We fly fire-watch and fire-suppression missions for forest districts, from vans parked on tracks and clearings.
We need a heavy-lift electric multirotor aircraft that carries extinguishing canisters to a fire, drops them and returns.

1. It carries 50 kg, as two canisters of 25 kg that can be dropped singly or together. A canister is up to 300 mm across and 700 mm tall, and hangs from a ring of 5 or 6 mm wire.
2. Our flying permit caps take-off mass at 140 kg.
3. It hovers for 20 minutes at full take-off mass and lands with a fifth of its charge left.
4. If one motor or one battery pack fails at full mass, it must still land under control.
5. It flies from a clearing that leaves it a 4.5 m circle, propellers included.
6. Crews strip it on site with hand tools. The largest piece must pass an opening 1,350 mm wide and 1,200 mm high. A damaged outer section must be exchangeable on site.
7. It survives touchdown at 1 m/s at full mass, on concrete or rough grass, with nothing bent.
8. It works in rain, smoke and ash.
9. Batteries suit our chargers, 66.6 V nominal. Crews change them with no more than one hex key, and no live contact may be within a finger's reach.
10. A switch on the aircraft and a radio command must each be able to cut power to all rotors.
11. We take 40 a year, at a build cost of about 30,000 euros each with batteries.
12. The builder is a metalworking and plastics shop. It cannot laminate composites, and large covers must not need expensive moulds.

# The design

**1. What 140 kg asks of the lift**

Full mass weighs 1,373 N. With 50 kg of load, the aircraft and its batteries may weigh 90 kg. I budget 88 kg: 43 kg of aircraft and six packs of 7.5 kg.

The cases that size it are:
- hover at 1,373 N
- full throttle, which loads each arm
- one stopped rotor
- touchdown at 1 m/s, which is 70 J
- one canister gone, which leaves 25 kg × 9.81 × 0.194 m = 48 N m to trim

**2. Eight rotors, because one may stop**

Six larger rotors would fit the 4.5 m circle. With alternating hands, one stopped rotor forces its opposite to zero thrust to balance pitch and yaw. Four then carry 343 N each, and the idle one cannot correct both ways.

With eight, the seven left can balance every axis. The stopped rotor's neighbours give 242 N each, the two at right angles 243 N, the next two 101 N and the opposite one 200 N.

Motors stand on a 1,425 mm radius with 1,040 mm propellers. Neighbouring discs clear each other by about 44 mm at the closest pairs. Each rotor leans 1.5° about its arm. In hover that adds 172 N × sin 1.5° × 1.425 m = 6.4 N m of yaw to about 8.2 N m of motor torque.

**3. Direct drive, checked from blade to fuse**

| Per rotor | Needed | Available |
|---|---|---|
| Hover, 172 N | 8.2 N m | 9 N m rated |
| Full throttle, 364 N at 3,300 rpm | 17.3 N m | 18 N m peak |
| One rotor out, 243 N | 11.5 N m | above rated, for a landing only |
| Current at full throttle | 110 A | 120 A controller, 125 A fuse |

The blade figures are estimates. A gearbox would add mass and wear, and by these figures the motor reaches the torque. Its margins are under a tenth, so a thrust stand must confirm them before release, or motor and controller must grow. Two 6002 bearings carry the shaft. The 38 N preload spring works against the thrust, so it is kept well below the 108 N of an unloaded hover at 88 kg.

**4. Arms that come off**

Arms hinged down at the same joint would leave their motors facing outward, and the body would be about 1.5 m wide. That misses the van opening. With the arms unscrewed, the body is 1,194 mm wide and 1,061 mm high.

A fluted sleeve with an M62 × 2 thread pulls each arm against its root, and the power and signal plug mates as the arm goes home. An index pin 25° left or right of the underside rejects an arm of the wrong hand. A set screw locks the sleeve. The blades fold on bushes.

At 364 N the worst nominal stresses are:
- root spar, 50 × 1.5 mm, at its block: 364 × 1,062 / 2,690 = 144 MPa
- arm tube, 50 × 1.2 mm, at its cuff: 364 × 726 / 2,192 = 121 MPa
- root ferrule at its shoulder: 364 × 854 / 5,542 = 56 MPa, or an estimated 150 MPa with the notch

6061-T6 yields near 276 MPa, but endures only about ±97 MPa. From rest to full throttle the ferrule's notch swings by ±75 MPa about a mean of 75, and 75 / 97 + 75 / 310 = 1.02 leaves no margin. The spar's 144 MPa gives 0.97, which is hardly better. The shoulder needs a larger fillet or section, and the spar a stronger alloy such as 7075-T6, unless measured flight loads prove milder.

**5. A metal box inside a plastic skin**

A one-piece composite body would be lightest, but the builder cannot laminate. A load-bearing nylon shell would creep and swell, and would move the arms. So the arms meet in a frame: two 1.5 mm 7075 sheets, 60 mm apart, with milled root blocks and channel webs between them. A spar's 387 N m becomes a pair of forces of 6.3 kN in deck and floor.

The nylon shell clears each spar by 2 mm behind a foam ring. The leg screws still clamp 2.5 mm of it, though, and will slacken as it creeps. Metal spacers must take that clamp, and aren't in the model yet.

**6. Six packs, two plates**

Loaded hover takes about 20 kW, or 300 A. Six 24 Ah packs in parallel give 144 Ah, so 80 % of the charge lasts 23 minutes. Two large packs would weigh 22.5 kg each to lift out, and losing one would put all 300 A on the other. With one of six lost, the rest give 60 A each.

Packs load from above and leave the belly free for canisters. Copper plates under the floor feed a fused 10 mm² pair to each arm. The guard below them is 222 mm long, since one of 204 mm would leave 8 mm of the plus lugs' barrels uncovered. Power and signal leads run inside the spar and tube. Two separate 12 V channels feed the avionics and releases.

**7. Hooks that the load cannot open**

A hook whose load tends to turn it would make the servo hold 25 kg all flight. This hook's throat is an arc about its own shaft, so the servo meets only friction: 245 N × 0.5 × 16 mm = 2 N m, against 3.5 N m rated.

**8. Legs that spring**

Dampers would add mass and upkeep. Instead, 7075 legs and tempered 42CrMo4 feet bend and return, at 1 m/s only if the feet can slide. Taking the gear at about 2.7 kN/mm, touchdown gives v√(km) = 19 kN, or roughly 5 kN a leg. This is an estimate.

**Making**

- Shell: rotationally moulded PA6. Lid and bay rim: vacuum-formed ABS with 5° of draft. Each needs only a cheap tool.
- Floor, deck, copper plates and seals: laser-cut. Battery walls are also folded.
- Webs, spars, arm tubes, legs: sawn stock, drilled in jigs. Arm tubes are also slotted.
- Ferrules, sleeves, motor bases, bells: turned, then milled or drilled.
- Pods and controller saddles: moulded PA6-GF30. At 320 of each a year they can carry a tool, and their walls take 0.6° of draft.
- Root blocks, leg hardpoints, yokes: milled.
- Bought: motor windings and magnets, controllers, blades, packs, connectors, servos, avionics.

**Assembly and service**

1. Bond and pin the landing gear, and set the shell on it.
2. Build the frame. Lower it through the 712 mm bay, which leaves 4 mm a side, and bolt the legs to it.
3. Push in the eight roots with their leads, and pin them from above.
4. Bolt up fuses and lugs through the belly hatch, then fit guard, hatch and dropper.
5. Build the arms and couple them. Test spin directions on a bench supply, then fit propellers.
6. Fit the rim, packs, straps, plugs and lid.

On site, an arm comes off after one set screw and about ten turns of its sleeve. Four lid screws open the battery bay.

**Check against the brief**

1. Load: the hooks carry 25 kg each and open singly or together, each by its own servo. The ring hangs 798 mm above the ground, which leaves 98 mm for a 700 mm canister's ring and ground clearance. The hooks stand 388 mm apart, which leaves 88 mm between canisters. Each hangs 39 mm from a cross brace, and a swing of about 6° closes that gap. A stay must be added to steady it, and its swing is to be tested. Lifting 50 kg within the permit is missed, see 2.
2. Take-off mass: missed. Metal and nylon bring my estimate to 98 kg with batteries and cables, against the budget of 88 kg. That leaves 42 kg of load at 140 kg. At least 8 kg, plus what the stronger gear and the other changes below and above add, must come out of shell, frame and packs, though smaller packs shorten the hover. A question to the buyer, if that can't be found: would two canisters of 19 kg do? They leave 140 − 98 − 38 = 4 kg for these additions and for errors in my estimate.
3. Hover: 23 minutes by calculation, to be tested.
4. One motor out: thrust suffices, but motor heating and control are to be tested. One pack out: met for hover, at 60 A a pack against the plug's 150 A. Full throttle would draw 880 / 5 = 176 A, so the flight controller must cap it by each pack's current, which the program doesn't show yet.
5. Circle: met, 3.89 m of 4.5 m.
6. Transport: met, 1,194 × 1,061 mm through 1,350 × 1,200 mm. Arms exchange on site.
7. Touchdown: missed where the feet grip. The estimate is 1.1 m/s if they slide and 0.9 m/s if they cannot. The pull of the leg hardpoints' upper screws on the 1.5 mm flanges also needs a drop test. The gear tubes that yield first need thicker walls, with spigots to match their strength, so that the gear stores (1.1 / 0.9)² = 1.5 times the energy. That should take gripping feet to 1.1 m/s, which the same drop test must show, but it adds mass and loads those screws harder. Thicker walls also leave the spigots less room, so diameters and joints are still to be worked out together.
8. Weather: to be tested. Motors are open, and only their bearings are sealed.
9. Batteries: met for 66.6 V packs and one hex key. Finger-proofing isn't shown: the sockets' pins, live from the other packs, end 3 mm inside a slot 11 mm wide, which a fingertip can enter. They need insulated tips or a deeper slot. With a pack out, a finger could touch some of the plus lugs' barrels through the floor's openings. These span 320 × 180 mm under each group of three packs, so a closed rubber pad of 342 × 208 mm covers them.
10. Stop: met while the stop leads are sound, since both routes latch the packs off. A broken stop lead stops nothing, so before the lid goes on, crews work the switch, reset it, turn all six packs on again and send the radio command. All six must go off each time, since packs still off from the switch would hide a dead radio command. Then they are turned on for the flight. A lead that breaks later can leave three packs feeding every rotor, so the hub boards must watch these lines, a function still to be added.
11. Cost: not costed. A priced parts list must be set against the 30,000 euros before release. Cheap cover tools, stock channel and tube, and laser-cut sheet serve it.
12. Builder's limits: met. The carbon blades are bought, and nothing is laminated in-house.

Two more weak spots remain. At full throttle each pack's plug carries 147 A of its 150 A if the packs share evenly, so it needs the throttle cap of point 4 too. A propeller yoke then sees 62 N m / 421 mm³ = 147 MPa at its pivots if its cap takes no bending. Between rest and full throttle that is a swing of ±74 MPa, against the 159 MPa or so that 7075-T6 endures. The yoke's bar is 15 mm deep there for this reason, since one of 9 mm would swing by ±167 MPa. The bolt holes raise the stress, so yoke and cap need a fatigue test together.

The model that follows has none of the changes called for above yet. They must be in before an aircraft is released, unless the buyer accepts 19 kg canisters in place of the lighter build and a weighing shows that they keep within 140 kg.

design.py (build123d, millimetres) builds the pieces and their assembly, and ends with product, the parts list, where each made piece names the folder of its shop programs. Part 1 of 4:

FILE: design.py
"""Heavy-lift firefighting octocopter: eight direct-drive rotors on detachable arms, six battery packs, two load releases."""

import functools
import math

from build123d import *


LOW = (Align.CENTER, Align.CENTER, Align.MIN)
HIGH = (Align.CENTER, Align.CENTER, Align.MAX)
CUT = Mode.SUBTRACT
SIDES = (1, -1)
CORNERS = [(1, 1), (-1, 1), (-1, -1), (1, -1)]
CLEAR = {3: 3.4, 4: 4.5, 5: 5.5, 6: 6.6}  # clearance holes, ISO 273 medium
PILOT = {2.9: 2.2, 3.5: 2.7, 4.2: 3.3}  # pilot holes for thread-forming screws
BREAK = 0.5  # lead-in chamfer on turned ends and bores
GLUE_GAP = 0.4  # on the diameter, in sintered and moulded sockets and round raw tube
PIN_D, PIN_L, PIN_HOLE, PIN_SINK = 4, 8, 4.1, 0.2  # an ISO 2338 dowel clocks each bonded joint: tight in a reamed hole, free in the tube or sheet

# ---- Layout. The nose lies toward -x, between the two red arms.
ARMS, ARM_STEP, FIRST_ARM = 8, 45, 22.5
ROTOR_RADIUS, ARM_LEVEL = 1425, 920
CANT = 1.5  # each rotor leans about its arm so that its thrust helps its yaw torque
RED_ARMS = (3, 4)  # red from pod to coupling
PARKED = (99, 82, 100, 81, 99, 83, 96, 85)  # each propeller's angle from its arm

BODY, BODY_CORNER, BELLY, BODY_TOP = 760, 50, -74, 94
BELLY_EDGE, TOP_EDGE = 16, 9
SHELL_WALL = 2.5
MOUTH, MOUTH_D = 567, 62
ROOT_WIDE, ROOT_SHIFT, ROOT_UP, ROOT_DOWN = 96, 18, 76, 53  # the oval in which a root meets the wall
SHELF_OUT, SHELF_T, SHELF_EDGE, SHELF_BLEND, WALL_BLEND = 523, 22, 9, 8, 5
BAY, BAY_CORNER = 712, 34  # opening through which the frame is lowered
SPAR_HOLE = 54  # the shell floats 2 mm clear of each spar
ROOT_SEAL_T, ROOT_GAP = 6, 4  # a foam ring between each mouth and its ferrule lets the nylon swell and shrink
GNSS_AT, COMPASS_AT, SWITCH_AT, AERIAL_AT = (0, -482), (94, -474), (-103, -470), (48, -504)
GNSS_EARS, COMPASS_EARS, SHELF_EAR_D, SHELF_EAR_T, SHELF_SCREW_X = 39, 33, 7, 2, 485  # each puck stands on four screwed ears
GNSS_HOLE, SWITCH_HOLE, AERIAL_HOLE = 12, 22, 12
SHELF_NUT_D, SHELF_NUT_L, SHELF_NUT_THREAD, SHELF_NUT_BULGE = 5, 10, 9, (7, 1.2)  # closed rivet nuts, set flush in the shelves
VISION_AT = (-280, 0)
HATCH_GAP, HATCH, HATCH_CORNER, HATCH_T = (200, 228), (256, 284), 20, 1.5  # every terminal and fuse lies over this opening
HATCH_SCREWS = [(x * sx, y * sy) for x, y in ((116, 62), (58, 130)) for sx, sy in CORNERS]
HATCH_SEAL_T, HATCH_SQUEEZE, HATCH_PORT, HATCH_LEADS = 3, 1, 14, 2.5
BREATHER_AT, BREATHER_HOLE = (70, 48), 8  # a membrane over it evens the pressure in a climb
NUT_D, NUT_L, NUT_THREAD, SEAL_W = 8, 11, 9, 8  # blind nuts stop lid and hatch short of crushing their seals

COVER_WALL, COVER_DRAFT = 2, 5
RIM_FLANGE, RIM_FLANGE_CORNER = 740, 41
RIM, RIM_CORNER, RIM_EDGE = (690, 655), 14, 6
RIM_GAP, RIM_GAP_CORNER = (644, 609), 8
LID, LID_CORNER, SKIRT_H, LID_EDGE = 778, 56, 17, 5
CROWN, CROWN_CORNER, LID_H = (708, 673), 16, 57
LID_SCREWS = [(288 * sx, 347 * sy) for sx, sy in CORNERS]
RIM_SCREW_SIDE, RIM_SCREW_CORNER = 363.5, 352
FOAM_T = 10  # soft EPDM foam for the lid's seal and the dampers
LID_SEAL, LID_SQUEEZE, LID_STAND = (666, 631), 3, 3  # the foam is squeezed by 30 % between rim and lid
TAB, TAB_T, TAB_X, TAB_DROP = (49, 19), 2, 189, 6

# ---- Inner frame: floor and deck with a root block between them for each arm
FRAME, FRAME_CORNER, PLATE_T, FRAME_GAP = 704, 30, 1.5, 60
BLOCK_IN, BLOCK_L, BLOCK_W, BLOCK_BORE, BLOCK_EDGE = 315, 48, 58, 50.3, 2
BLOCK_SCREWS = [(16 * sx, 22.5 * sy) for sx, sy in CORNERS]
BLOCK_DRILL, BLOCK_THREAD = 12, 10
BLOCK_DOWELS, BLOCK_STOP, BLOCK_STOP_D, BLOCK_PIN_X = [(0, 22.5 * s) for s in SIDES], 2, 47, -12
DOWEL_SLOT = 5.1  # a round hole in the floor places each block by one dowel, and a slot that points at it clocks the block by the other
SPAR_D, SPAR_WALL = 50, 1.5
BULKHEAD_FLANGE, BULKHEAD_T, BULKHEAD_L, BULKHEAD_OUT, BULKHEAD_PITCH = 15, 1.5, 160, 350, 254
BULKHEAD_SCREW, BULKHEAD_ACCESS = (45, 8), 11  # from the middle and from the back: a leg hardpoint's screw clamps the lower flange, and goes in through the upper one
KEEL_L, GIRDER_L, GIRDER_X, WEB_HOLE, WEB_PITCH = 350, 666, 205, 30, 50
RIVET_D, RIVET_HOLE, BULKHEAD_RIVET, KEEL_RIVET, GIRDER_RIVET = 3, 3.1, 25, 125, 175  # two rivets fix each web to the floor while its bond cures
LEAD_RISE, LEAD_HOLE = 299, 26  # where each arm's leads come up through the floor
LOOM_AT, LOOM_HOLE = (-308, 0), 44
SHELF_LOOM_Y, SHELF_LOOM_HOLE = 310, 26
FLOOR_WINDOWS = [(278, 0, 90, 130), (-250, 0, 44, 130), (0, 308, 140, 36), (0, -308, 140, 36)]  # x, y, length, width
DECK_WINDOW, WINDOW_R, DRIVER_HOLE = (292, 0, 56, 130), 15, 8
FLOOR_CORNER_HOLE, DECK_CORNER_HOLE = (280, 226, 88), (304, 298, 60)  # x, y, diameter
PACK_WINDOW = (84, 78)
POST_X, POST_Y = 194, 28
POST_AT = [(POST_X * sx, POST_Y * sy) for sx, sy in CORNERS]
POST_D, POST_NECK, POST_PROUD, POST_THREAD = 20, 16, 8, 15

# ---- Batteries: two groups of three with a channel between them
PACK, PACK_IN, PAD_T, PACK_PLAY = (118, 220, 150), 45, 2, 4
BUMPER, BUMPER_T, BUMPER_PROUD = (350, 50), 5, 3  # foam grips the packs at both ends of each well, and covers the deck's edge
PAD_BORDER, PACK_LEAD_Z = 6, 132
WALL_X, WALL_T, WALL_R, WALL_H, WALL_DIP, WALL_FLANGE, WALL_L, WALL_PLAY = 180, 1.5, 2, 110, 56, 24, 524, 0.4
WALL_VENT, WALL_VENT_Z, WALL_VENT_PITCH, WALL_VENTS, WALL_HOLE_Z, WALL_TOP, WALL_EAR = (8, 24), 78, 17, 12, 32, 99, 46
STRAP_W, STRAP_T, STRAP_Y, STRAP_SLOT_Z, STRAP_SLOT = 25, 1.2, (100, 210), 99, (30, 4)
SOCKET, SOCKET_Y, SOCKET_DOWN, SOCKET_UP, PLUG_H, POLE_X = (32, 16), 14, 12, 10, 22, 7
PLUG_NOSE, POLE_D, POLE_L = (28, 11, 14), (7, 6), 11  # the pack's live contacts lie deep in the plug's nose; the socket's pins stand in a slot too narrow for a finger
DROP_X = 112  # where the packs' leads go down through the floor

# ---- Distribution under the floor: the plus plate toward +x, the minus plate toward -x, and a rib between them
BUS_T, BUS_GAP, BUS_SPINE, BUS_REACH, BUS_HEAD_Y, BUS_HEAD_W, BUS_CORNER = 2, 10, 29, 81, 58, 22, 3
TERMINAL_PITCH, INLET_X, OUTLET_X, BUS_NUT_HOLE, BUS_SCREWS = 15, 24, 13, 6.4, [(11, 30 * s) for s in SIDES]
FUSE, FUSE_PITCH, FUSE_POST_D, FUSE_POST_L = (16, 12, 8), 30, 7, 6
LUG_W, LUG_PALM, LUG_L, POWER_BARREL, THIN_BARREL = 11, 1.5, 22, 7.5, 4
CARRIER_H, CARRIER_WEB, CARRIER_PAD, CARRIER_POCKET, CARRIER_RIB, CARRIER_BOSS_D = 10, 2.5, 13, (9.4, 7.5), 3, 8
CARRIER_X, CARRIER_SCREW_Y, CARRIER_PILOT = 54, 15, 8.6
GUARD, GUARD_T, GUARD_DROP, GUARD_SCREWS = (186, 222), 1.5, 23.5, [(87 * sx, BUS_HEAD_Y * sy) for sx, sy in CORNERS]

# ---- Avionics on the deck: x, y of each unit
TRAY_AT, TRAY, DAMPER, DAMPER_PITCH = (-238, 0), (76, 96), (10, 10, FOAM_T), (56, 76)
CONTROLLER = (52, 84, 26)
HUB_AT, HUB, HUB_CORNER, HUB_T, HUB_STAND, HUB_HOLE, HUB_HOLE_PITCH = [(-240, -100), (-240, -170)], (80, 64), 3, 1.6, 10, 3.2, (70, 54)
HUB_PLUGS = {"controller": (-14, 26), "supply": (20, 26), "radio": (34, 10), "unit": (34, -4), "release": (18, -26), "switches": (-2, -26), "packs": (-34, 0)}
CONVERTER, CONVERTER_AT = (64, 42, 22), [(-240, 90), (-240, 160)]
RADIO, RADIO_AT = (60, 80, 24), [(235, -140), (235, 140)]
RECORDER, RECORDER_AT = (44, 70, 18), (228, 0)
STANDOFF_D = 4.2
EAR, EAR_T, CLINCH_HOLE = (16, 10), 2, 5.4  # each unit has two ears, screwed from above into clinch nuts

# ---- Arm coupling; lengths along the arm
THREAD_D, THREAD_PITCH = 62, 2  # M62 x 2, both halves hard anodised against galling
ROOT_SPIGOT, ROOT_SPIGOT_D, ROOT_BORE, ROOT_FLOOR = 53, 46.6, 38, 12
ROOT_FILLET, FLOOR_FILLET, ROOT_TIP_BORE, ROOT_TAPER_END = 3, 1, 43, -8  # the shoulder sees 150 MPa at peak thrust and 72 in hover, notch included
BAND_L, RELIEF_L, RELIEF_D, FERRULE_L, SOCKET_BORE = 37, 4, 59, 63, 54.05
THREAD_PILOT, ROOT_PIN_AT = 4, -30
KEY_AT, KEY_SLOT_W, KEY_SLOT_L = 16, 5.2, 16  # two screws carry the floating socket, and the plug's ears sit at the ends of their slots
# Going in, the index pin meets its slot 23 mm before home, the sleeve its thread at 19, and the contacts each other at 11.
INDEX_AT, INDEX_ANGLE, INDEX_SLOT_W, INDEX_MOUTH, INDEX_FLARE = 34, 25, 4.1, 9, 4  # left or right of the underside by the rotor's hand, so a wrong arm stops on the pin
NOSE_L, NOSE_D, NOSE_BORE, TUBE_STOP = 50, 53.95, 46, 12
PLUG_IN, PLUG_GAP, CONTACT_L = 13, 1, 12  # the plug lies back in the nose, which shrouds its pins
CUFF_PIN_AT = 52
FLANGE_D, FLANGE_L, CUFF_D, CUFF_L, CUFF_BORE = 59, 27, 55, 65, 50.3
WAIST_D, WAIST = 54, (4, 23)
RING_AT, RING_BORE, RING_CORD, GROOVE_D, GROOVE_W = 22, 51, 2, 51, 2.7
SLEEVE_AT, SLEEVE_L, SLEEVE_D, SLEEVE_EDGE = 610, 61, 71, 2
SLEEVE_THREAD, SLEEVE_RELIEF_D, SLEEVE_BORE, SLEEVE_LIP_BORE = 24, 64.4, 59.9, 55.15
FLUTES, FLUTE_D, FLUTE_DEPTH, FLUTE_L = 8, 20, 1.8, 50
LOCK_AT = 55.5  # the set screw that keeps the sleeve from backing off

TUBE_D = 50
TUBE_WALL, TUBE_PORT, PORT_PITCH = 1.2, (32, 14), 8  # the leads leave in a row, by slots that lie along the load
DRAIN_AT, DRAIN_D, POD_PIN_AT, POD_PIN_Z = 1270, 3, -80, -28
POWER_D, SIGNAL_D = 6.5, 3
PHASE_D, PHASE_PITCH, BUNG_T = 5.5, 5.7, 6  # the motor's three leads and the foam round them
ESC_AT, ESC, ESC_Z, ESC_FIN_H, ESC_FINS = 1111, (162, 50, 19), 27, 8, (-46, 40)
ESC_SCREWS, ESC_SCREW_Z = (-71, 0, 71), 36
ESC_PORT = 60  # leads pass into the tube this far from the controller's middle
SADDLE_W, SADDLE_Z, SADDLE_NOTCH = 56, (10, 42), (-6, 39, 17)
SADDLE_SKIN, SADDLE_RIB, SADDLE_FLOOR, SADDLE_PLAY, COLLAR_H, COLLAR_WALL, PORT_SEAL_T = 2, 3, 3, 0.2, 6, 1.4, 4
SADDLE_BLEND, SADDLE_GUTTER = 1.4, 15  # half a wall in every corner of the pockets; the outer two end at this level, where their blends meet
MOULD_DRAFT = 0.6  # on the walls of pod and saddle
SHUT_OFF, DRAIN_SPARE = 3, 1.8  # the mould's halves shut on each other at this lean under the pod's lugs, just beside their blends
POD_BLEND, POD_CREST = 1.5, 50  # radii of half a wall wherever neck, ribs, floor and lugs meet, and of the crest between the cup's two drafts
POD_D, POD_TOP, POD_LOW, POD_CHIN, POD_KNEE = 124, 55, -31, -4, -22
POD_NECK = [(-140, 26.5, 26.5), (-115, 27.1, 27.1), (-92, 27.8, 27.8), (-72, 28.6, 28.5), (-56, 29.6, 29), (-44, 31, 29.2)]  # x, half width, half height; a slim flare leaves no lump
GUSSET_TOE, GUSSET_PITCH, GUSSET_T = -130, 15, 2.4
POD_WALL, POD_BORE, POD_SOCKET, POD_STOP, POD_PASSAGE, POD_HOLE = 2.5, 118, 50.3, -64, 48.4, 74
SEAT_D, SEAT_T, SEAT_HOLE, SEAT_WINDOW, SEAT_SPOKE = 120, 3, 27, (35, 53), 24
SEAT_PCD, SEAT_LUG_W, SEAT_LUG_H = 110, 9, 12

# ---- Motor, heights from the top of the pod
MOTOR_D, BASE_T, BASE_GAP, SPOKES, SPOKE_W = 120, 11, 5, 8, 4
BASE_WINDOW, WINDOW_CORNER = (33, 57), 3.5
MOTOR_PCD = 56  # four M5
TOWER_D, TOWER_STEP_D, TOWER_TOP, TOWER_LIP_D = 39.95, 44, 41, 28
BEARING_BORE, BEARING_D, BEARING_W, BEARING_SPLIT, UPPER_BEARING = 15, 32, 9, (20.4, 20.6), 30  # 6002-2RS
HOUSING_FIT, JOURNAL_FIT = 0.02, 0.005  # H7 and k5; the upper outer ring is bonded under the lip and takes the thrust
LOWER_BEARING, PRELOAD_GAP, PRELOAD_SPRING = 0.5, 1.5, (31.5, 26.5, 0.3)  # the lower outer ring floats on a wave spring, light enough that thrust keeps the upper bearing loaded in flight
OUTER_SPACER, INNER_SPACER = (31.9, 28.5), (19, 15.1)
STACK_Z, STACK_L, STATOR_D, STATOR_BORE, SLOTS, COIL_OVER = 15, 22, 110, 40, 36, 3
AIR_GAP, POLES = 0.5, 42
CAN_Z, CAN_L, CAN_BORE = 12, 30, 117
BELL_SPIGOT, BELL_BORE, BELL_CEILING = 4, 113, 46
BELL_RIM, BELL_CONE, BELL_TOP, BELL_BOSS_D = 48, 52, 56, 48
VENTS, VENT_Z, VENT_H, VENT_SAW, VENT_AT = 12, 43, 2.5, 40, 73
SHAFT_SEAT_D, SHAFT_PRESS, SHAFT_HEAD_D, SHAFT_HEAD_T, SHAFT_END, SHAFT_THREAD = 19, 0.05, 24, 3, 1, 13
PILOT_D, PILOT_L, RETAINER_D, RETAINER_T = 10, 5, 20, 3

# ---- Propeller, heights from the top of the bell
YOKE_D, YOKE_FLANGE, YOKE_W, YOKE_BAR, YOKE_BLOCK = 48, 6, 24, 15, 24
YOKE_PCD, YOKE_SCREW_ANGLES = 38, (60, 120, 240, 300)
BOLT_X, LUG_D, LUG_T, WASHER_D, WASHER_T, CAP_W, CAP_T = 26, 24, 10, 22, 1, 25, 6
BOLT_D, BOLT_SHOULDER, BOLT_THREAD, BOLT_SEAT, BOLT_RELIEF = 8, 25, 11, 7, 14  # ISO 7379 shoulder screw from below
LUG_BORE, PIVOT_BUSH, WAVE_GAP = 10, (9.95, 8.1), 0.6  # the nut clamps the bush; a wave washer alone sets the blade's friction
FOLD_AHEAD, FOLD_BACK = 104, 101  # each blade folds about its bush until it meets the yoke
PROPELLER_D = 1040
BLADE = [(39, 22, 0, 9), (56, 32, 12, 10), (80, 56, 22, 9), (115, 77, 23, 8), (160, 84, 21, 7), (230, 79, 16, 6), (320, 66, 13, 4.5),
         (420, 52, 10, 3.2), (495, 40, 9, 2.4), (PROPELLER_D / 2, 30, 9, 1.8)]  # radius, chord, pitch angle, thickness

GEAR_D, BRACE_D = 25, 20
GEAR_WALL, FOOT_WALL, BRACE_WALL = 2, 1.2, 1.5  # at 140 kg the gear springs back from 1.1 m/s, or 0.9 if the feet can't slide
FOOT_X, FOOT_Y, LEAN_X, LEAN_Y = 385, 432, 5, 8
FOOT_R, KNEE_R, RAMP_ANGLE, RAMP_L, SHIN_L = 42, 65, 62, 51, 75
FOOT_TAIL = 40  # straight end for the bender's clamp, which moves the skid's seam inward
SPIGOT_BORE, SPIGOT_LAP = 14, 35
BAR_LEVEL, BRACE_LEVEL = 802, 437
TEE_WALL, TEE_L, BRANCH_D = 3, 31, 25
BAR_STOP, BAR_REACH, BRACE_STOP, BRACE_REACH, BRACE_SHOULDER = 20, 43, 17, 50, 18
BARREL_D, BARREL_L, LEG_PAD, LEG_PAD_R, LEG_FLANGE_T, LEG_FLOOR, LEG_PIN_L = 31, 61, 14, 16.5, 8, 5, 36  # each leg is bonded 56 deep and pinned
LEG_BOLTS, LEG_EAR = [(-28, -25), (-50, -25), (-50, 25), (-28, 25)], 8  # from the top of the leg, to each side of the top bar
HARDPOINT_BORE, HARDPOINT_BORE_X, HARDPOINT_THREAD, HARDPOINT_DRILL = 42, -38, 13, 16

BEAM_L, BEAM_W, BEAM_H, BEAM_T = 430, 80, 30, 2
RELEASE, RELEASE_AXIS, RELEASE_BRIDGE, RELEASE_SLOT = (28, 36, 44), 22, 10, 6.6
RING_SLOT, RING_SLOT_TOP, RING_FLARE_AT = 8, 8, 15  # for a load's ring of 5 or 6 mm wire; the mouth flares at 45 degrees, so a slanting sling pulls it clear
RELEASE_SCREWS, RELEASE_THREAD, RELEASE_DRILL = [(8.5, 11), (-8.5, -11)], 10, 13
HOOK_T, HOOK_HUB, HOOK_IN, HOOK_OUT, HOOK_TIP, HOOK_ARM, HOOK_SWING = 6, 8, 16, 26, -20, 45, 60
HOOK_SHAFT_D, HOOK_HEAD_T, HOOK_PLAY, HOOK_PIN = 10, 5, 0.5, 3
BUSH_D, BUSH_L, BUSH_PRESS = 12, 10, 0.04
SERVO, SERVO_OFFSET, SERVO_GAP, SPLINE_D, SPLINE_IN = (40, 40, 20), 10, 2, 6, 10  # a standard-size servo, its shaft along x
SERVO_EARS, SERVO_EAR_AT, SERVO_EAR_T, SERVO_HOLES = (54, 18), 9, 2.5, (48, 10)
HORN_D, HORN_T, DOG_AT, DOG_SLOT, DOG_DEPTH = 20, 4, 7, 5.7, 3.5  # two screw heads on the round horn drive a slot in the shaft
COVER_W, COVER_T, COVER_PLAY, COVER_SCREWS = 55, 2.5, 0.5, [(-45, -22), (-61, 2)]

# ---- Places that follow from the sizes
BELLY_Z, TOP_Z = ARM_LEVEL + BELLY, ARM_LEVEL + BODY_TOP
FLOOR_Z, DECK_Z = ARM_LEVEL - FRAME_GAP / 2, ARM_LEVEL + FRAME_GAP / 2  # top of the floor, underside of the deck
UNDER_FLOOR, DECK_TOP = FLOOR_Z - PLATE_T, DECK_Z + PLATE_T
BILGE_H = UNDER_FLOOR - BELLY_Z - SHELL_WALL
BEARINGS = [FIRST_ARM + ARM_STEP * k for k in range(ARMS)]
BLOCK_AT = BLOCK_IN + BLOCK_L / 2
ROOT_AT = MOUTH + ROOT_GAP
JOINT_AT = ROOT_AT + FERRULE_L
SPAR_IN, SPAR_OUT = BLOCK_IN + BLOCK_STOP, ROOT_AT - ROOT_FILLET
PLUG_AT = JOINT_AT - NOSE_L + PLUG_IN
TUBE_IN, TUBE_OUT = JOINT_AT - TUBE_STOP, ROTOR_RADIUS + POD_STOP
SLEEVE_LIP = JOINT_AT + FLANGE_L - SLEEVE_AT
SLEEVE_RELIEF_END = SLEEVE_LIP - 1
PACK_Y = PACK_IN + PACK[1] / 2
PACK_AT = [(PACK[0] * i, PACK_Y * s) for s in SIDES for i in (-1, 0, 1)]
SOCKET_AT = [(PACK[0] * i, SOCKET_Y * s) for s in SIDES for i in (-1, 0, 1)]
LID_Z = TOP_Z + COVER_WALL + LID_STAND + COVER_WALL - SKIRT_H
RIM_H = LID_Z + LID_H - COVER_WALL - FOAM_T + LID_SQUEEZE - TOP_Z
HATCH_Z = BELLY_Z - HATCH_SEAL_T + HATCH_SQUEEZE - HATCH_T
BEAM_Z = BELLY_Z - POST_PROUD
HOOK_Z = BEAM_Z - BEAM_T - RELEASE_AXIS
BUS_Z = UNDER_FLOOR - CARRIER_H - BUS_T
PIVOT_L = LUG_T + 2 * WASHER_T + WAVE_GAP
YOKE_H = YOKE_BAR + PIVOT_L
SPACER_Z = LOWER_BEARING + BEARING_W
SPACER_L = UPPER_BEARING - SPACER_Z


def sin(degrees):
    return math.sin(math.radians(degrees))


def cos(degrees):
    return math.cos(math.radians(degrees))


def tan(degrees):
    return math.tan(math.radians(degrees))


def polar(radius, degrees, across=0):
    return (radius * cos(degrees) - across * sin(degrees), radius * sin(degrees) + across * cos(degrees))


MOTOR_SCREWS = [polar(MOTOR_PCD / 2, 45 + 90 * i) for i in range(4)]
SEAT_SCREWS = [polar(SEAT_PCD / 2, 45 + 90 * i) for i in range(4)]
YOKE_SCREWS = [polar(YOKE_PCD / 2, a) for a in YOKE_SCREW_ANGLES]
FRAME_SCREWS = [polar(BLOCK_AT + x, a, y) for a in BEARINGS for x, y in BLOCK_SCREWS]
UNIT_HOLES = [(x, y + (size[1] + EAR[1]) / 2 * s) for size, places in ((CONVERTER, CONVERTER_AT), (RADIO, RADIO_AT), (RECORDER, [RECORDER_AT])) for x, y in places for s in SIDES]
FLOOR_DOWELS = [polar(BLOCK_AT + x, a, y) for a in BEARINGS for x, y in BLOCK_DOWELS]
SPAR_PINS = [polar(BLOCK_AT + BLOCK_PIN_X, a) for a in BEARINGS]
HUB_HOLES = [(HUB_HOLE_PITCH[0] / 2 * sx, HUB_HOLE_PITCH[1] / 2 * sy) for sx, sy in CORNERS]
STANDOFFS = [(x + u, y + v) for x, y in HUB_AT for u, v in HUB_HOLES]
CARRIER_SCREWS = [(CARRIER_X * sx, CARRIER_SCREW_Y * sy) for sx in SIDES for sy in SIDES]
INLETS = [(INLET_X, TERMINAL_PITCH * (i + 0.5) * s) for s in SIDES for i in range(3)]  # one for each pack
OUTLETS = [(OUTLET_X + TERMINAL_PITCH * i, BUS_HEAD_Y * s) for s in SIDES for i in range(5)]  # four arms and a converter on each side
FUSE_POSTS = [(x, y + math.copysign(FUSE_PITCH, y)) for x, y in OUTLETS]
RIM_SCREWS = [*(polar(RIM_SCREW_SIDE, 90 * q) for q in range(4)), *((RIM_SCREW_CORNER * sx, RIM_SCREW_CORNER * sy) for sx, sy in CORNERS)]

HALVES = [Rot(0, 0, 0), Rot(0, 0, 180)]
UPRIGHT = Rot(90, 0, 0)  # stands a web on its drilled flange
BULKHEADS = [*(Rot(0, 0, 90 * q) * Pos(BULKHEAD_PITCH * i, BULKHEAD_OUT, ARM_LEVEL) * UPRIGHT for q in range(4) for i in (-1, 0, 1)),
             *(half * Pos(0, -PACK_IN - PACK[1] - PACK_PLAY, ARM_LEVEL) * UPRIGHT for half in HALVES)]
KEELS = [half * Pos(0, PACK_IN - PACK_PLAY, ARM_LEVEL) * UPRIGHT for half in HALVES]
GIRDERS = [Rot(0, 0, 90 * s) * Pos(0, -GIRDER_X, ARM_LEVEL) * UPRIGHT for s in SIDES]
WEB_RIVETS = [tuple((place * Pos(x * s, 0, BULKHEAD_FLANGE / 2)).position)[:2]
              for places, x in ((BULKHEADS, BULKHEAD_RIVET), (KEELS, KEEL_RIVET), (GIRDERS, GIRDER_RIVET)) for place in places for s in SIDES]

SKID_RISE = (FOOT_R + KNEE_R) * (1 - cos(RAMP_ANGLE)) + RAMP_L * sin(RAMP_ANGLE)
SKID_HALF = FOOT_X - (FOOT_R + KNEE_R) * sin(RAMP_ANGLE) - RAMP_L * cos(RAMP_ANGLE) - FOOT_TAIL
LEG_UP = Vector(-sin(LEAN_X), -cos(LEAN_X) * sin(LEAN_Y), cos(LEAN_X) * cos(LEAN_Y))  # of the leg at +x, +y
ANKLE = Vector(FOOT_X + FOOT_R * cos(LEAN_X), FOOT_Y - FOOT_R * (1 + sin(LEAN_X)) * sin(LEAN_Y), GEAR_D / 2 + FOOT_R * (1 + sin(LEAN_X)) * cos(LEAN_Y))


def on_leg(z):
    """The point of the leg's axis at that height."""
    return ANKLE + LEG_UP * ((z - ANKLE.Z) / LEG_UP.Z)


LEG_TOP = on_leg(BELLY_Z)
LEG_L = (LEG_TOP - ANKLE).length - LEG_FLOOR - SHIN_L
LEG_PIN_DOWN = (LEG_TOP - on_leg(BAR_LEVEL)).length
BAR_L, BRACE_L = 2 * (on_leg(BAR_LEVEL).X - BAR_STOP), 2 * (on_leg(BRACE_LEVEL).Y - BRACE_STOP)
LEG_HOLES = [((LEG_TOP.X + x) * sx, (LEG_TOP.Y + y) * sy) for sx, sy in CORNERS for x, y in LEG_BOLTS]
CORNER_SCREW = (BULKHEAD_OUT - BULKHEAD_SCREW[1], BULKHEAD_PITCH + BULKHEAD_SCREW[0])
HARDPOINT_HOLES = [(x * sx, y * sy) for sx, sy in CORNERS for x, y in (CORNER_SCREW, CORNER_SCREW[::-1])]  # one under each bulkhead that meets at the corner
HARDPOINT_TAPS = [(x - LEG_TOP.X, (y - LEG_TOP.Y) * s) for x, y in HARDPOINT_HOLES[:2] for s in SIDES]  # to both sides, so that one piece fits every corner
LEG_PAD_ENDS = [(-LEG_UP.X * down, -LEG_UP.Y * down, LEG_PAD_R) for down in (LEG_PAD, BARREL_L)]
SHELF_HOLES = [(GNSS_AT, GNSS_HOLE), ((-GNSS_AT[0], -GNSS_AT[1]), GNSS_HOLE), (COMPASS_AT, GNSS_HOLE), (SWITCH_AT, SWITCH_HOLE)]
AERIALS = [AERIAL_AT, (AERIAL_AT[0], -AERIAL_AT[1])]
EAR_SCREWS = [(x + u, y + v) for ((x, y), _), ears in zip(SHELF_HOLES, (GNSS_EARS, GNSS_EARS, COMPASS_EARS)) for u, v in (polar(ears, 45 + 90 * q) for q in range(4))]
SHELF_SCREWS = [*AERIALS, *((SHELF_SCREW_X * s, 0) for s in SIDES)]
BELLY_HOLES = [*((p, CLEAR[6]) for p in LEG_HOLES), *((p, POST_NECK + 0.5) for p in POST_AT), *((p, NUT_D + GLUE_GAP) for p in HATCH_SCREWS), (VISION_AT, GNSS_HOLE)]


def bore(points, d, z0, z1):
    """Upright round holes from z0 to z1, in the part that is being built."""
    with Locations(*[(x, y, z0) for x, y in points]):
        Cylinder(d / 2, z1 - z0, align=LOW, mode=CUT)


def tapped(points, d, z, way, thread, drilled):
    """Blind tapped holes that start at height z and run up (1) or down (-1): thread at the major diameter, then the tap drill."""
    core = {4: 3.3, 5: 4.2, 6: 5}[d]
    bore(points, d, *sorted((z, z + way * thread)))
    bore(points, core, *sorted((z, z + way * drilled)))


def radial(z, degrees):
    """The plane on a round piece's axis at that height, with its normal pointing out at that angle."""
    return Plane((0, 0, z), x_dir=(0, 0, 1), z_dir=(cos(degrees), sin(degrees), 0))


def side_hole(z, degrees, d, reach):
    """A hole through one wall of the round piece that is being built."""
    with Locations(radial(z, degrees)):
        Cylinder(d / 2, reach, align=LOW, mode=CUT)


def half_section(outside, inside=None):
    """Sketch of a turned piece from its outside and its bore, both as (radius, z) with z rising."""
    inside = inside or [(0, outside[0][1]), (0, outside[-1][1])]
    with BuildSketch(Plane.XZ) as section:
        with BuildLine():
            Polyline(*outside, *inside[::-1], close=True)
        make_face()
    return section.sketch


def sleeve_outline(d, z0, z1, edge=BREAK):
    """A plain diameter with both ends chamfered; a negative edge gives a bore."""
    return [(d / 2 - edge, z0), (d / 2, z0 + abs(edge)), (d / 2, z1 - abs(edge)), (d / 2 - edge, z1)]


def tube(d, wall, length):
    with BuildPart() as part:
        with BuildSketch():
            Circle(d / 2)
            Circle(d / 2 - wall, mode=CUT)
        extrude(amount=length)
    return part.part


def gasket(size, corner, thickness):
    with BuildPart() as frame:
        with BuildSketch():
            RectangleRounded(*size, corner)
            RectangleRounded(size[0] - 2 * SEAL_W, size[1] - 2 * SEAL_W, corner - SEAL_W, mode=CUT)
        extrude(amount=thickness)
    return frame.part


def rounded_hull(circles):
    """Sketch of the band drawn tight round circles (x, y, radius), which are listed anticlockwise."""
    with BuildSketch() as band:
        corners = []
        for (x0, y0, r0), (x1, y1, r1) in zip(circles, circles[1:] + circles[:1]):
            normal = math.degrees(math.atan2(y1 - y0, x1 - x0) - math.acos((r0 - r1) / math.hypot(x1 - x0, y1 - y0)))
            corners += [(x0 + r0 * cos(normal), y0 + r0 * sin(normal)), (x1 + r1 * cos(normal), y1 + r1 * sin(normal))]
        Polygon(*corners, align=None)
        for x, y, r in circles:
            with Locations((x, y)):
                Circle(r)
    return band.sketch


def sector_window(inner, outer, step, spoke, corner):
    """Sketch of the window about +x between two spokes that stand step degrees apart."""
    with BuildSketch() as window:
        Circle(outer)
        Circle(inner, mode=CUT)
        apex = spoke / 2 / sin(step / 2)
        Polygon((apex, 0), *[(apex + 2 * outer * cos(step / 2), 2 * outer * sin(step / 2) * s) for s in (-1, 1)], align=None, mode=Mode.INTERSECT)
        fillet(window.vertices().filter_by(lambda v: abs(v.Y) > 1), corner)
    return window.sketch


# ================================================================ Body

def root_point(u, turn):
    """A point of the root that lies along +x: u runs from the mouth (0) to the wall (1), turn round the section from its top."""
    flare = 0.16 * u + 0.6 * u ** 2 + 0.24 * u ** 9
    wide, up, down = (MOUTH_D / 2 + (size - MOUTH_D / 2) * flare for size in (ROOT_WIDE, ROOT_UP, ROOT_DOWN))
    skew = FIRST_ARM * sin(90 * min(u, 1)) ** 2
    across = wide * sin(turn) + ROOT_SHIFT * flare
    high = (up + down) / 2 + (up - down) / 2 * sin(90 * cos(turn))
    return Vector(MOUTH + (BODY / 2 / cos(FIRST_ARM) - MOUTH) * u + across * sin(skew), across * cos(skew), high * cos(turn))


def root_body(inset):
    """The flared root, lofted from the round mouth to the oval in the wall; with inset, the room inside it."""
    sections = []
    stations = (0, 0.12, 0.25, 0.38, 0.5, 0.62, 0.72, 0.8, 0.87, 0.93, 0.98, 1.02, 1.05)
    for u in stations:
        points = []
        for turn in range(0, 360, 18):
            point = root_point(u, turn)
            inward = (root_point(u + 1e-4, turn) - point).cross(root_point(u, turn + 0.01) - point).normalized()
            points.append(point + inward * math.copysign(inset, -inward.dot(Vector(0, point.Y, point.Z))))
        if u in (stations[0], stations[-1]):
            normal = Vector(1, 0, 0) if u == 0 else Vector(cos(FIRST_ARM), -sin(FIRST_ARM), 0)
            level = root_point(u, 0).dot(normal) - inset
            points = [p - normal * (p.dot(normal) - level) for p in points]
        sections.append(Wire([Edge.make_spline(points, periodic=True, parameters=list(range(len(points) + 1)))]))
    root = Solid.make_loft(sections)
    return (root.fillet(inset, root.faces().sort_by(Axis.X)[-1].edges()) if inset else root).rotate(Axis.Z, FIRST_ARM)


@functools.cache
def hull(inset):
    """Box, eight roots and the four shelves between them as one solid; with inset, the room inside."""
    wall, root = BODY / 2 - inset, root_body(inset)
    with BuildPart() as side:
        with BuildSketch(Plane.XZ) as section:
            with Locations((SHELF_OUT - inset, 0)):
                Rectangle(SHELF_OUT - BODY / 2 + 30, SHELF_T - 2 * inset, align=(Align.MAX, Align.CENTER))
            fillet(section.vertices().group_by(Axis.X)[-1], SHELF_EDGE - inset)
        extrude(amount=SHELF_OUT, both=True)
        with BuildSketch():
            Polygon((0, 0), polar(2 * MOUTH, 0.5 - FIRST_ARM), polar(2 * MOUTH, FIRST_ARM - 0.5), align=None)
        extrude(amount=SHELF_T, both=True, mode=Mode.INTERSECT)
        add([root, root.mirror(Plane.XZ)])
        fillet(side.edges().filter_by(GeomType.BSPLINE).filter_by(lambda e: e.bounding_box().size.Z < SHELF_T and abs(e.center().Z) < SHELF_T), SHELF_BLEND + inset)
    with BuildPart() as body:
        with BuildSketch(Plane.XY.offset(BELLY + inset)):
            RectangleRounded(2 * wall, 2 * wall, BODY_CORNER - inset)
        extrude(amount=BODY_TOP - BELLY - 2 * inset)
        fillet(body.edges().group_by(Axis.Z)[0], BELLY_EDGE - inset)
        fillet(body.edges().group_by(Axis.Z)[-1], TOP_EDGE - inset)
        with PolarLocations(0, 4):
            add(side.part)
        fillet([edge for face in body.faces().filter_by(GeomType.PLANE) for wire in face.inner_wires() for edge in wire.edges()], WALL_BLEND + inset)
    return body.part


def make_body_shell():
    outside, room = hull(0), hull(SHELL_WALL)
    with BuildPart() as shell:
        add(outside)
        add(room, mode=CUT)
        with BuildSketch(*[Plane.YZ.rotated((0, 0, a)).offset(MOUTH + 1) for a in BEARINGS]):
            Circle(SPAR_HOLE / 2)
        extrude(amount=-8, mode=CUT)
        with BuildSketch(Plane.XY.offset(BODY_TOP)):
            RectangleRounded(BAY, BAY, BAY_CORNER)
        with BuildSketch(Plane.XY.offset(BELLY)):
            RectangleRounded(*HATCH_GAP, HATCH_CORNER)
        extrude(amount=2 * SHELL_WALL, both=True, mode=CUT)
        for d in sorted({d for _, d in BELLY_HOLES}):
            bore([p for p, size in BELLY_HOLES if size == d], d, BELLY - 1, BELLY + 2 * SHELL_WALL)
        for d in sorted({d for _, d in SHELF_HOLES}):
            bore([p for p, size in SHELF_HOLES if size == d], d, 0, SHELF_T)
        bore(AERIALS, AERIAL_HOLE, -SHELF_T, 0)
        bore(EAR_SCREWS + SHELF_SCREWS, SHELF_NUT_D, SHELF_T / 2 - 2 * SHELL_WALL, SHELF_T)
        bore(RIM_SCREWS, CLEAR[4], BODY_TOP - 2 * SHELL_WALL, BODY_TOP)
    return shell.part


def stepped_body(inset, base, base_corner, base_h, crown, crown_corner, height, edge, below=0):
    """A drafted base with a drafted crown on it; with inset, the room inside, which is also the forming tool."""
    grow = below * tan(COVER_DRAFT)
    with BuildPart() as body:
        with BuildSketch(Plane.XY.offset(-below)):
            RectangleRounded(base + 2 * (grow - inset), base + 2 * (grow - inset), base_corner + grow - inset)
        extrude(amount=below + base_h - inset, taper=COVER_DRAFT)
        fillet(body.edges().group_by(Axis.Z)[-1], edge - inset)
        with BuildSketch(Plane.XY.offset(base_h - inset)):
            RectangleRounded(crown[0] - 2 * inset, crown[1] - 2 * inset, crown_corner - inset)
        extrude(amount=height - base_h, taper=COVER_DRAFT)
        fillet(body.edges().group_by(Axis.Z)[-1], edge - inset)
        step = body.faces().filter_by(Plane.XY).sort_by(Axis.Z)[1]
        fillet(step.inner_wires()[0].edges(), 1 + inset)
    return body.part


def lid_body(inset, below=0):
    return stepped_body(inset, LID, LID_CORNER, SKIRT_H, CROWN, CROWN_CORNER, LID_H, LID_EDGE, below)


def rim_body(inset):
    return stepped_body(inset, RIM_FLANGE + 30, RIM_FLANGE_CORNER, COVER_WALL, RIM, RIM_CORNER, RIM_H, RIM_EDGE, 10)


def make_lid():
    outside, room = lid_body(0), lid_body(COVER_WALL, 1)
    with BuildPart() as lid:
        add(outside)
        add(room, mode=CUT)
        bore(LID_SCREWS, CLEAR[6], 0, SKIRT_H + 1)
    return lid.part


def make_bay_rim():
    outside, room = rim_body(0), rim_body(COVER_WALL)
    with BuildPart() as rim:
        add(outside)
        add(room, mode=CUT)
        with BuildSketch():
            RectangleRounded(RIM_FLANGE, RIM_FLANGE, RIM_FLANGE_CORNER)
            RectangleRounded(*RIM_GAP, RIM_GAP_CORNER, mode=CUT)
        extrude(amount=RIM_H + 1, mode=Mode.INTERSECT)
        bore(LID_SCREWS, NUT_D + GLUE_GAP, 0, COVER_WALL + 1)
        bore(RIM_SCREWS, CLEAR[4], 0, COVER_WALL + 1)
    return rim.part


def make_lid_gasket():
    return gasket(LID_SEAL, RIM_CORNER, FOAM_T)


def make_lid_tab():
    with BuildPart() as tab:
        with BuildSketch():
            RectangleRounded(*TAB, 2)
        extrude(amount=TAB_T)
    return tab.part


def make_belly_hatch():
    with BuildPart() as hatch:
        with BuildSketch():
            RectangleRounded(*HATCH, HATCH_CORNER)
        extrude(amount=HATCH_T)
        bore(HATCH_SCREWS, CLEAR[5], 0, HATCH_T)
        bore([(0, 0)], HATCH_PORT, 0, HATCH_T)
        bore([BREATHER_AT], BREATHER_HOLE, 0, HATCH_T)
    return hatch.part


def make_hatch_gasket():
    return gasket([size + 2 * SEAL_W for size in HATCH_GAP], HATCH_CORNER + SEAL_W, HATCH_SEAL_T)


def make_root_seal():
    return tube(MOUTH_D, (MOUTH_D - SPAR_D) / 2, ROOT_SEAL_T)


# ================================================================ Inner frame

def frame_outline(windows, corner_hole):
    """Floor or deck: the outline, the root blocks' screw holes, the loom's hole and the lightening windows."""
    with BuildSketch() as outline:
        RectangleRounded(FRAME, FRAME, FRAME_CORNER)
        with Locations(*FRAME_SCREWS):
            Circle(CLEAR[5] / 2, mode=CUT)
        with Locations(LOOM_AT):
            Circle(LOOM_HOLE / 2, mode=CUT)
        for x, y, length, width in windows:
            with Locations((x, y)):
                RectangleRounded(length, width, WINDOW_R, mode=CUT)
        x, y, d = corner_hole
        with GridLocations(2 * x, 2 * y, 2, 2):
            Circle(d / 2, mode=CUT)
    return outline.sketch


def make_floor():
    outline = frame_outline(FLOOR_WINDOWS, FLOOR_CORNER_HOLE)
    with BuildPart() as floor:
        with BuildSketch():
            add(outline)
            with Locations(*PACK_AT):
                with GridLocations(0, PACK[1] / 2 - 8, 1, 2):
                    RectangleRounded(*PACK_WINDOW, WINDOW_R, mode=CUT)
            with Locations(*[Pos(*at) * Rot(0, 0, a) for at, a in zip(FLOOR_DOWELS[1::2], BEARINGS)]):
                SlotOverall(DOWEL_SLOT, PIN_HOLE, rotation=90, mode=CUT)
        extrude(amount=PLATE_T)
        bore([(DROP_X * s, 0) for s in SIDES], LOOM_HOLE, 0, PLATE_T)
        bore(FLOOR_DOWELS[::2], PIN_HOLE, 0, PLATE_T)
        bore(WEB_RIVETS, RIVET_HOLE, 0, PLATE_T)
        bore([polar(LEAD_RISE - 1, a) for a in BEARINGS], LEAD_HOLE, 0, PLATE_T)
        bore(POST_AT + HARDPOINT_HOLES, CLEAR[6], 0, PLATE_T)
        bore(CARRIER_SCREWS, 4, 0, PLATE_T)
    return floor.part


def make_deck():
    outline = frame_outline([DECK_WINDOW], DECK_CORNER_HOLE)
    with BuildPart() as deck:
        with BuildSketch():
            add(outline)
            with GridLocations(0, 2 * PACK_Y, 1, 2):
                RectangleRounded(2 * (WALL_X + WALL_T + WALL_PLAY), PACK[1] + 2 * PACK_PLAY, 4, mode=CUT)
            with Locations(*SOCKET_AT):
                RectangleRounded(SOCKET[0] + GLUE_GAP, SOCKET[1] + GLUE_GAP, 3, mode=CUT)
        extrude(amount=PLATE_T)
        bore([(0, SHELF_LOOM_Y * s) for s in SIDES], SHELF_LOOM_HOLE, 0, PLATE_T)
        bore(CARRIER_SCREWS + SPAR_PINS, DRIVER_HOLE, 0, PLATE_T)
        bore(UNIT_HOLES, CLINCH_HOLE, 0, PLATE_T)
        bore(STANDOFFS, STANDOFF_D, 0, PLATE_T)
    return deck.part


def channel(width, legs, wall, length, holes):
    """A channel along x with its back on z = 0 and its legs up; holes: (x, y, diameter) in the back."""
    with BuildPart() as part:
        Box(length, width, legs, align=LOW)
        with Locations((0, 0, wall)):
            Box(length, width - 2 * wall, legs, align=LOW, mode=CUT)
        for x, y, d in holes:
            bore([(x, y)], d, 0, wall)
    return part.part


BULKHEAD_HOLES = [(WEB_PITCH * i, 0, WEB_HOLE) for i in range(-1, 2)]
KEEL_HOLES = [(WEB_PITCH * i, 0, WEB_HOLE) for i in range(-3, 4)]
GIRDER_HOLES = [(WEB_PITCH * i, 0, WEB_HOLE) for i in range(-6, 7)]


def web(length, holes, rivet_x):
    """A channel between floor and deck, with two rivet holes in its lower flange."""
    blank = channel(FRAME_GAP, BULKHEAD_FLANGE, BULKHEAD_T, length, holes)
    with BuildPart() as part:
        add(blank)
        with Locations(*[Plane.XZ.shift_origin((rivet_x * s, 0, BULKHEAD_FLANGE / 2)) for s in SIDES]):
            Cylinder(RIVET_HOLE / 2, FRAME_GAP, align=LOW, mode=CUT)
    return part.part


def make_bulkhead():
    blank, (along, back) = web(BULKHEAD_L, BULKHEAD_HOLES, BULKHEAD_RIVET), BULKHEAD_SCREW
    with BuildPart() as bulkhead:
        add(blank)
        with Locations(*[Plane.XZ.shift_origin((along * s, 0, back)) for s in SIDES]):
            Cylinder(CLEAR[6] / 2, FRAME_GAP, align=LOW, mode=CUT)
            Cylinder(BULKHEAD_ACCESS / 2, FRAME_GAP, align=HIGH, mode=CUT)
    return bulkhead.part


def make_keel():
    return web(KEEL_L, KEEL_HOLES, KEEL_RIVET)


def make_girder():
    return web(GIRDER_L, GIRDER_HOLES, GIRDER_RIVET)


def wall_web():
    """The upright face of a battery wall: along the wall, and up from the floor."""
    with BuildSketch() as face:
        Rectangle(WALL_L, WALL_TOP, align=(Align.CENTER, Align.MIN))
        with Locations(*[(y * s, 0) for y in STRAP_Y for s in SIDES]):
            Rectangle(WALL_EAR, WALL_H, align=(Align.CENTER, Align.MIN))
        with Locations((0, WALL_DIP)):
            Rectangle(2 * PACK_IN + 6, WALL_H, align=(Align.CENTER, Align.MIN), mode=CUT)
        fillet(face.vertices().filter_by(lambda v: v.Y > 1), 4)
        with Locations(*[(PACK_Y * s, WALL_VENT_Z) for s in SIDES]):
            with GridLocations(WALL_VENT_PITCH, 0, WALL_VENTS - 1, 1):
                SlotOverall(WALL_VENT[1], WALL_VENT[0], rotation=90, mode=CUT)
        with Locations(*[(PACK_Y * s, WALL_HOLE_Z) for s in SIDES]):
            with GridLocations(WEB_PITCH, 0, 4, 1):
                Circle(WEB_HOLE / 2, mode=CUT)
        with Locations(*[(y * s, STRAP_SLOT_Z) for y in STRAP_Y for s in SIDES]):
            SlotOverall(*STRAP_SLOT, mode=CUT)
    return face.sketch


def make_battery_wall():
    face = wall_web()
    with BuildPart() as wall:
        with BuildSketch(Plane.XZ) as section:
            Polygon((0, 0), (WALL_FLANGE, 0), (WALL_FLANGE, WALL_T), (WALL_T, WALL_T), (WALL_T, WALL_H), (0, WALL_H), align=None)
            fillet(section.vertices().sort_by_distance((WALL_T, WALL_T, 0))[0], WALL_R)
            fillet(section.vertices().sort_by_distance((0, 0, 0))[0], WALL_R + WALL_T)
        extrude(amount=WALL_L / 2, both=True)
        extrude(Plane.YZ * face, amount=WALL_FLANGE, both=True, mode=Mode.INTERSECT)
        bore([(x - WALL_X, y) for x, y in POST_AT if x > 0], CLEAR[6], 0, WALL_T)
    return wall.part

def make_root_block():
    with BuildPart() as block:
        with BuildSketch(Plane.YZ):
            RectangleRounded(BLOCK_W, FRAME_GAP, BLOCK_EDGE)
            Circle(BLOCK_STOP_D / 2, mode=CUT)
        extrude(amount=BLOCK_L / 2, both=True)
        with Locations(Plane.YZ.offset(BLOCK_STOP - BLOCK_L / 2)):
            Cylinder(BLOCK_BORE / 2, BLOCK_L, align=LOW, mode=CUT)
        chamfer(block.edges().filter_by(GeomType.CIRCLE).filter_by(lambda e: e.radius > BLOCK_EDGE + 1 and abs(e.arc_center.X) > BLOCK_L / 2 - 1), BREAK)
        for s in SIDES:
            tapped(BLOCK_SCREWS, 5, s * FRAME_GAP / 2, -s, BLOCK_THREAD, BLOCK_DRILL)
        bore(BLOCK_DOWELS, PIN_D, -FRAME_GAP / 2, PIN_L - FRAME_GAP / 2)
        bore([(BLOCK_PIN_X, 0)], PIN_D, 0, FRAME_GAP / 2)
    return block.part


SPAR_HOLES = [(BLOCK_AT + BLOCK_PIN_X - SPAR_IN, 180), (ROOT_AT + ROOT_PIN_AT - SPAR_IN, 90)]  # height and angle: for the block's pin and the ferrule's


def make_spar():
    blank = tube(SPAR_D, SPAR_WALL, SPAR_OUT - SPAR_IN)
    with BuildPart() as spar:
        add(blank)
        for z, angle in SPAR_HOLES:
            side_hole(z, angle, PIN_HOLE, SPAR_D)
    return spar.part


def make_leg_hardpoint():
    ears = [HARDPOINT_TAPS[1], LEG_BOLTS[3], *HARDPOINT_TAPS[2:], LEG_BOLTS[0], HARDPOINT_TAPS[0]]
    outline = rounded_hull([(*p, LEG_EAR) for p in ears])
    with BuildPart() as hardpoint:
        extrude(outline, amount=BILGE_H)
        bore([(HARDPOINT_BORE_X, 0)], HARDPOINT_BORE, 0, BILGE_H)
        tapped(LEG_BOLTS, 6, 0, 1, HARDPOINT_THREAD, HARDPOINT_DRILL)
        tapped(HARDPOINT_TAPS, 6, BILGE_H, -1, HARDPOINT_THREAD, HARDPOINT_DRILL)
    return hardpoint.part


POST_H = BILGE_H + SHELL_WALL + POST_PROUD
POST_OUT = [(POST_NECK / 2 - BREAK, 0), (POST_NECK / 2, BREAK), (POST_NECK / 2, POST_H - BILGE_H), (POST_D / 2, POST_H - BILGE_H), (POST_D / 2, POST_H - BREAK), (POST_D / 2 - BREAK, POST_H)]


def make_payload_hardpoint():
    with BuildPart() as post:
        revolve(half_section(POST_OUT), Axis.Z)
        tapped([(0, 0)], 6, 0, 1, POST_THREAD, POST_H)
        tapped([(0, 0)], 6, POST_H, -1, POST_THREAD, POST_H)
    return post.part


def make_battery_pad():
    """A closed sheet, which keeps fingers out of the floor's windows when a pack is out."""
    with BuildPart() as pad:
        with BuildSketch():
            RectangleRounded(3 * PACK[0] - 2 * PAD_BORDER, PACK[1] - 2 * PAD_BORDER, 10)
        extrude(amount=PAD_T)
    return pad.part


def make_pack_bumper():
    with BuildPart() as bumper:
        with BuildSketch():
            RectangleRounded(*BUMPER, 3)
        extrude(amount=BUMPER_T)
    return bumper.part


def bus_plate():
    """A spine that the packs feed, with a head at each end for four arms and a converter; every terminal has a clinch nut."""
    with BuildPart() as bus:
        with BuildSketch() as outline:
            with Locations((BUS_GAP / 2, 0)):
                Rectangle(BUS_SPINE, 2 * BUS_HEAD_Y, align=(Align.MIN, Align.CENTER))
                with GridLocations(0, 2 * BUS_HEAD_Y, 1, 2):
                    Rectangle(BUS_REACH - BUS_GAP / 2, BUS_HEAD_W, align=(Align.MIN, Align.CENTER))
            fillet(outline.vertices(), BUS_CORNER)
        extrude(amount=BUS_T)
        bore(INLETS + OUTLETS, BUS_NUT_HOLE, 0, BUS_T)
        bore(BUS_SCREWS, 4, 0, BUS_T)
    return bus.part


def make_minus_plate():
    return bus_plate()


def make_plus_plate():
    return bus_plate()


def both_plates(points):
    return [(x * s, y * s) for s in SIDES for x, y in points]


def make_bus_carrier():
    """Hangs under the floor. Every hole that meets a live part is blind, and the rib parts the two poles down to the guard."""
    head_in, head_out = BUS_HEAD_Y - BUS_HEAD_W / 2, BUS_HEAD_Y + FUSE_PITCH + CARRIER_PAD / 2
    row_x, row_l = OUTLET_X + 2 * TERMINAL_PITCH, 4 * TERMINAL_PITCH
    with BuildPart() as carrier:
        with BuildSketch() as outline:
            Rectangle(2 * CARRIER_X + CARRIER_PAD, 2 * head_out)
            with GridLocations(0, head_in + head_out, 1, 2):
                Rectangle(GUARD[0], head_out - head_in)
            fillet(outline.vertices(), 5)
        extrude(amount=-CARRIER_WEB)
        with BuildSketch():
            with GridLocations(2 * row_x, 2 * BUS_HEAD_Y, 2, 2):
                SlotCenterToCenter(row_l, CARRIER_PAD)
            with Locations(*[(row_x, (BUS_HEAD_Y + FUSE_PITCH) * s) for s in SIDES]):
                SlotCenterToCenter(row_l, CARRIER_PAD)
            with GridLocations(2 * INLET_X, 0, 2, 1):
                SlotCenterToCenter(5 * TERMINAL_PITCH, CARRIER_PAD, rotation=90)
            with Locations(*both_plates(BUS_SCREWS), *CARRIER_SCREWS):
                Circle(CARRIER_BOSS_D / 2)
        extrude(amount=-CARRIER_H)
        with BuildSketch():
            SlotOverall(2 * head_out - 2, CARRIER_RIB, rotation=90)
            with Locations(*GUARD_SCREWS):
                Circle(CARRIER_BOSS_D / 2)
        extrude(amount=-GUARD_DROP)
        bore(both_plates(INLETS + OUTLETS), CARRIER_POCKET[0], -CARRIER_H, CARRIER_POCKET[1] - CARRIER_H)
        bore(FUSE_POSTS, FUSE_POST_D, -CARRIER_H, CARRIER_POCKET[1] - CARRIER_H)
        bore(both_plates(BUS_SCREWS), PILOT[3.5], -CARRIER_H, CARRIER_PILOT - CARRIER_H)
        bore(GUARD_SCREWS, PILOT[3.5], -GUARD_DROP, CARRIER_H - GUARD_DROP)
        bore(CARRIER_SCREWS, PILOT[3.5], -CARRIER_PILOT, 0)
    return carrier.part


def make_bus_guard():
    with BuildPart() as guard:
        with BuildSketch():
            RectangleRounded(*GUARD, 12)
        extrude(amount=GUARD_T)
        bore(GUARD_SCREWS, 4, 0, GUARD_T)
    return guard.part


def make_avionics_tray():
    with BuildPart() as tray:
        with BuildSketch():
            RectangleRounded(*TRAY, 6)
            RectangleRounded(24, 50, 8, mode=CUT)
        extrude(amount=PLATE_T)
    return tray.part


def make_damper():
    with BuildPart() as damper:
        with BuildSketch():
            RectangleRounded(*DAMPER[:2], 2)
        extrude(amount=DAMPER[2])
    return damper.part


def make_hub_board():
    with BuildPart() as board:
        with BuildSketch():
            RectangleRounded(*HUB, HUB_CORNER)
        extrude(amount=HUB_T)
        bore(HUB_HOLES, HUB_HOLE, 0, HUB_T)
    return board.part


# ================================================================ Coupling and arm; round pieces lie along their own z

THREAD_END = FERRULE_L - THREAD_PILOT
ROOT_FERRULE_OUT = [(ROOT_SPIGOT_D / 2 - BREAK, -ROOT_SPIGOT), (ROOT_SPIGOT_D / 2, BREAK - ROOT_SPIGOT), (ROOT_SPIGOT_D / 2, 0), (MOUTH_D / 2 - BREAK, 0), (MOUTH_D / 2, BREAK),
                    (MOUTH_D / 2, BAND_L), (RELIEF_D / 2, BAND_L), (RELIEF_D / 2, BAND_L + RELIEF_L), (THREAD_D / 2, BAND_L + RELIEF_L), (THREAD_D / 2, THREAD_END - (THREAD_D - RELIEF_D) / 2),
                    (RELIEF_D / 2, THREAD_END), (RELIEF_D / 2, FERRULE_L)]
ROOT_FERRULE_IN = [(ROOT_TIP_BORE / 2, -ROOT_SPIGOT), (ROOT_BORE / 2, ROOT_TAPER_END), (ROOT_BORE / 2, ROOT_FLOOR - BREAK), (ROOT_BORE / 2 + BREAK, ROOT_FLOOR), (SOCKET_BORE / 2, ROOT_FLOOR),
                   (SOCKET_BORE / 2, FERRULE_L - 2), (SOCKET_BORE / 2 + 0.7, FERRULE_L)]
ARM_FERRULE_OUT = [(NOSE_D / 2 - 1, -NOSE_L), (NOSE_D / 2, 3 - NOSE_L), (NOSE_D / 2, 0), (FLANGE_D / 2, 0), (FLANGE_D / 2, FLANGE_L), (CUFF_D / 2, FLANGE_L), (CUFF_D / 2, CUFF_L - BREAK), (CUFF_D / 2 - BREAK, CUFF_L)]
ARM_FERRULE_IN = [(NOSE_BORE / 2 + BREAK, -NOSE_L), (NOSE_BORE / 2, BREAK - NOSE_L), (NOSE_BORE / 2, -TUBE_STOP), (CUFF_BORE / 2, -TUBE_STOP), (CUFF_BORE / 2, CUFF_L - BREAK), (CUFF_BORE / 2 + BREAK, CUFF_L)]
SLEEVE_OUT = sleeve_outline(SLEEVE_D, 0, SLEEVE_L, SLEEVE_EDGE)
SLEEVE_IN = [(THREAD_D / 2 + 0.3, 0), (THREAD_D / 2, 0.3), (THREAD_D / 2, SLEEVE_THREAD), (SLEEVE_RELIEF_D / 2, SLEEVE_THREAD), (SLEEVE_RELIEF_D / 2, SLEEVE_RELIEF_END),
             (SLEEVE_BORE / 2, SLEEVE_RELIEF_END), (SLEEVE_BORE / 2, SLEEVE_LIP), (SLEEVE_LIP_BORE / 2, SLEEVE_LIP), (SLEEVE_LIP_BORE / 2, SLEEVE_L - BREAK), (SLEEVE_LIP_BORE / 2 + BREAK, SLEEVE_L)]
FLUTE_AT = SLEEVE_D / 2 - FLUTE_DEPTH + FLUTE_D / 2


def root_ferrule(hand):
    """Its +x is the arm's underside. The hole for the spar's pin lies off square by the rotor's cant."""
    with BuildPart() as ferrule:
        revolve(half_section(ROOT_FERRULE_OUT, ROOT_FERRULE_IN), Axis.Z)
        for d, z, radius in ((ROOT_SPIGOT_D, 0, ROOT_FILLET), (SOCKET_BORE, ROOT_FLOOR, FLOOR_FILLET)):
            fillet(ferrule.edges().filter_by(GeomType.CIRCLE).filter_by(lambda e: math.dist((e.radius, e.arc_center.Z), (d / 2, z)) < 0.01), radius)
        for s in SIDES:  # M4 for the two screws that carry the socket
            side_hole(KEY_AT, 90 * s, 4, MOUTH_D)
        side_hole(INDEX_AT, INDEX_ANGLE * hand, PIN_D, MOUTH_D)
        side_hole(ROOT_PIN_AT, 90 - CANT * hand, PIN_D, MOUTH_D)
    return ferrule.part


def make_root_ferrule():
    return root_ferrule(1)


def make_left_hand_root_ferrule():
    return root_ferrule(-1)
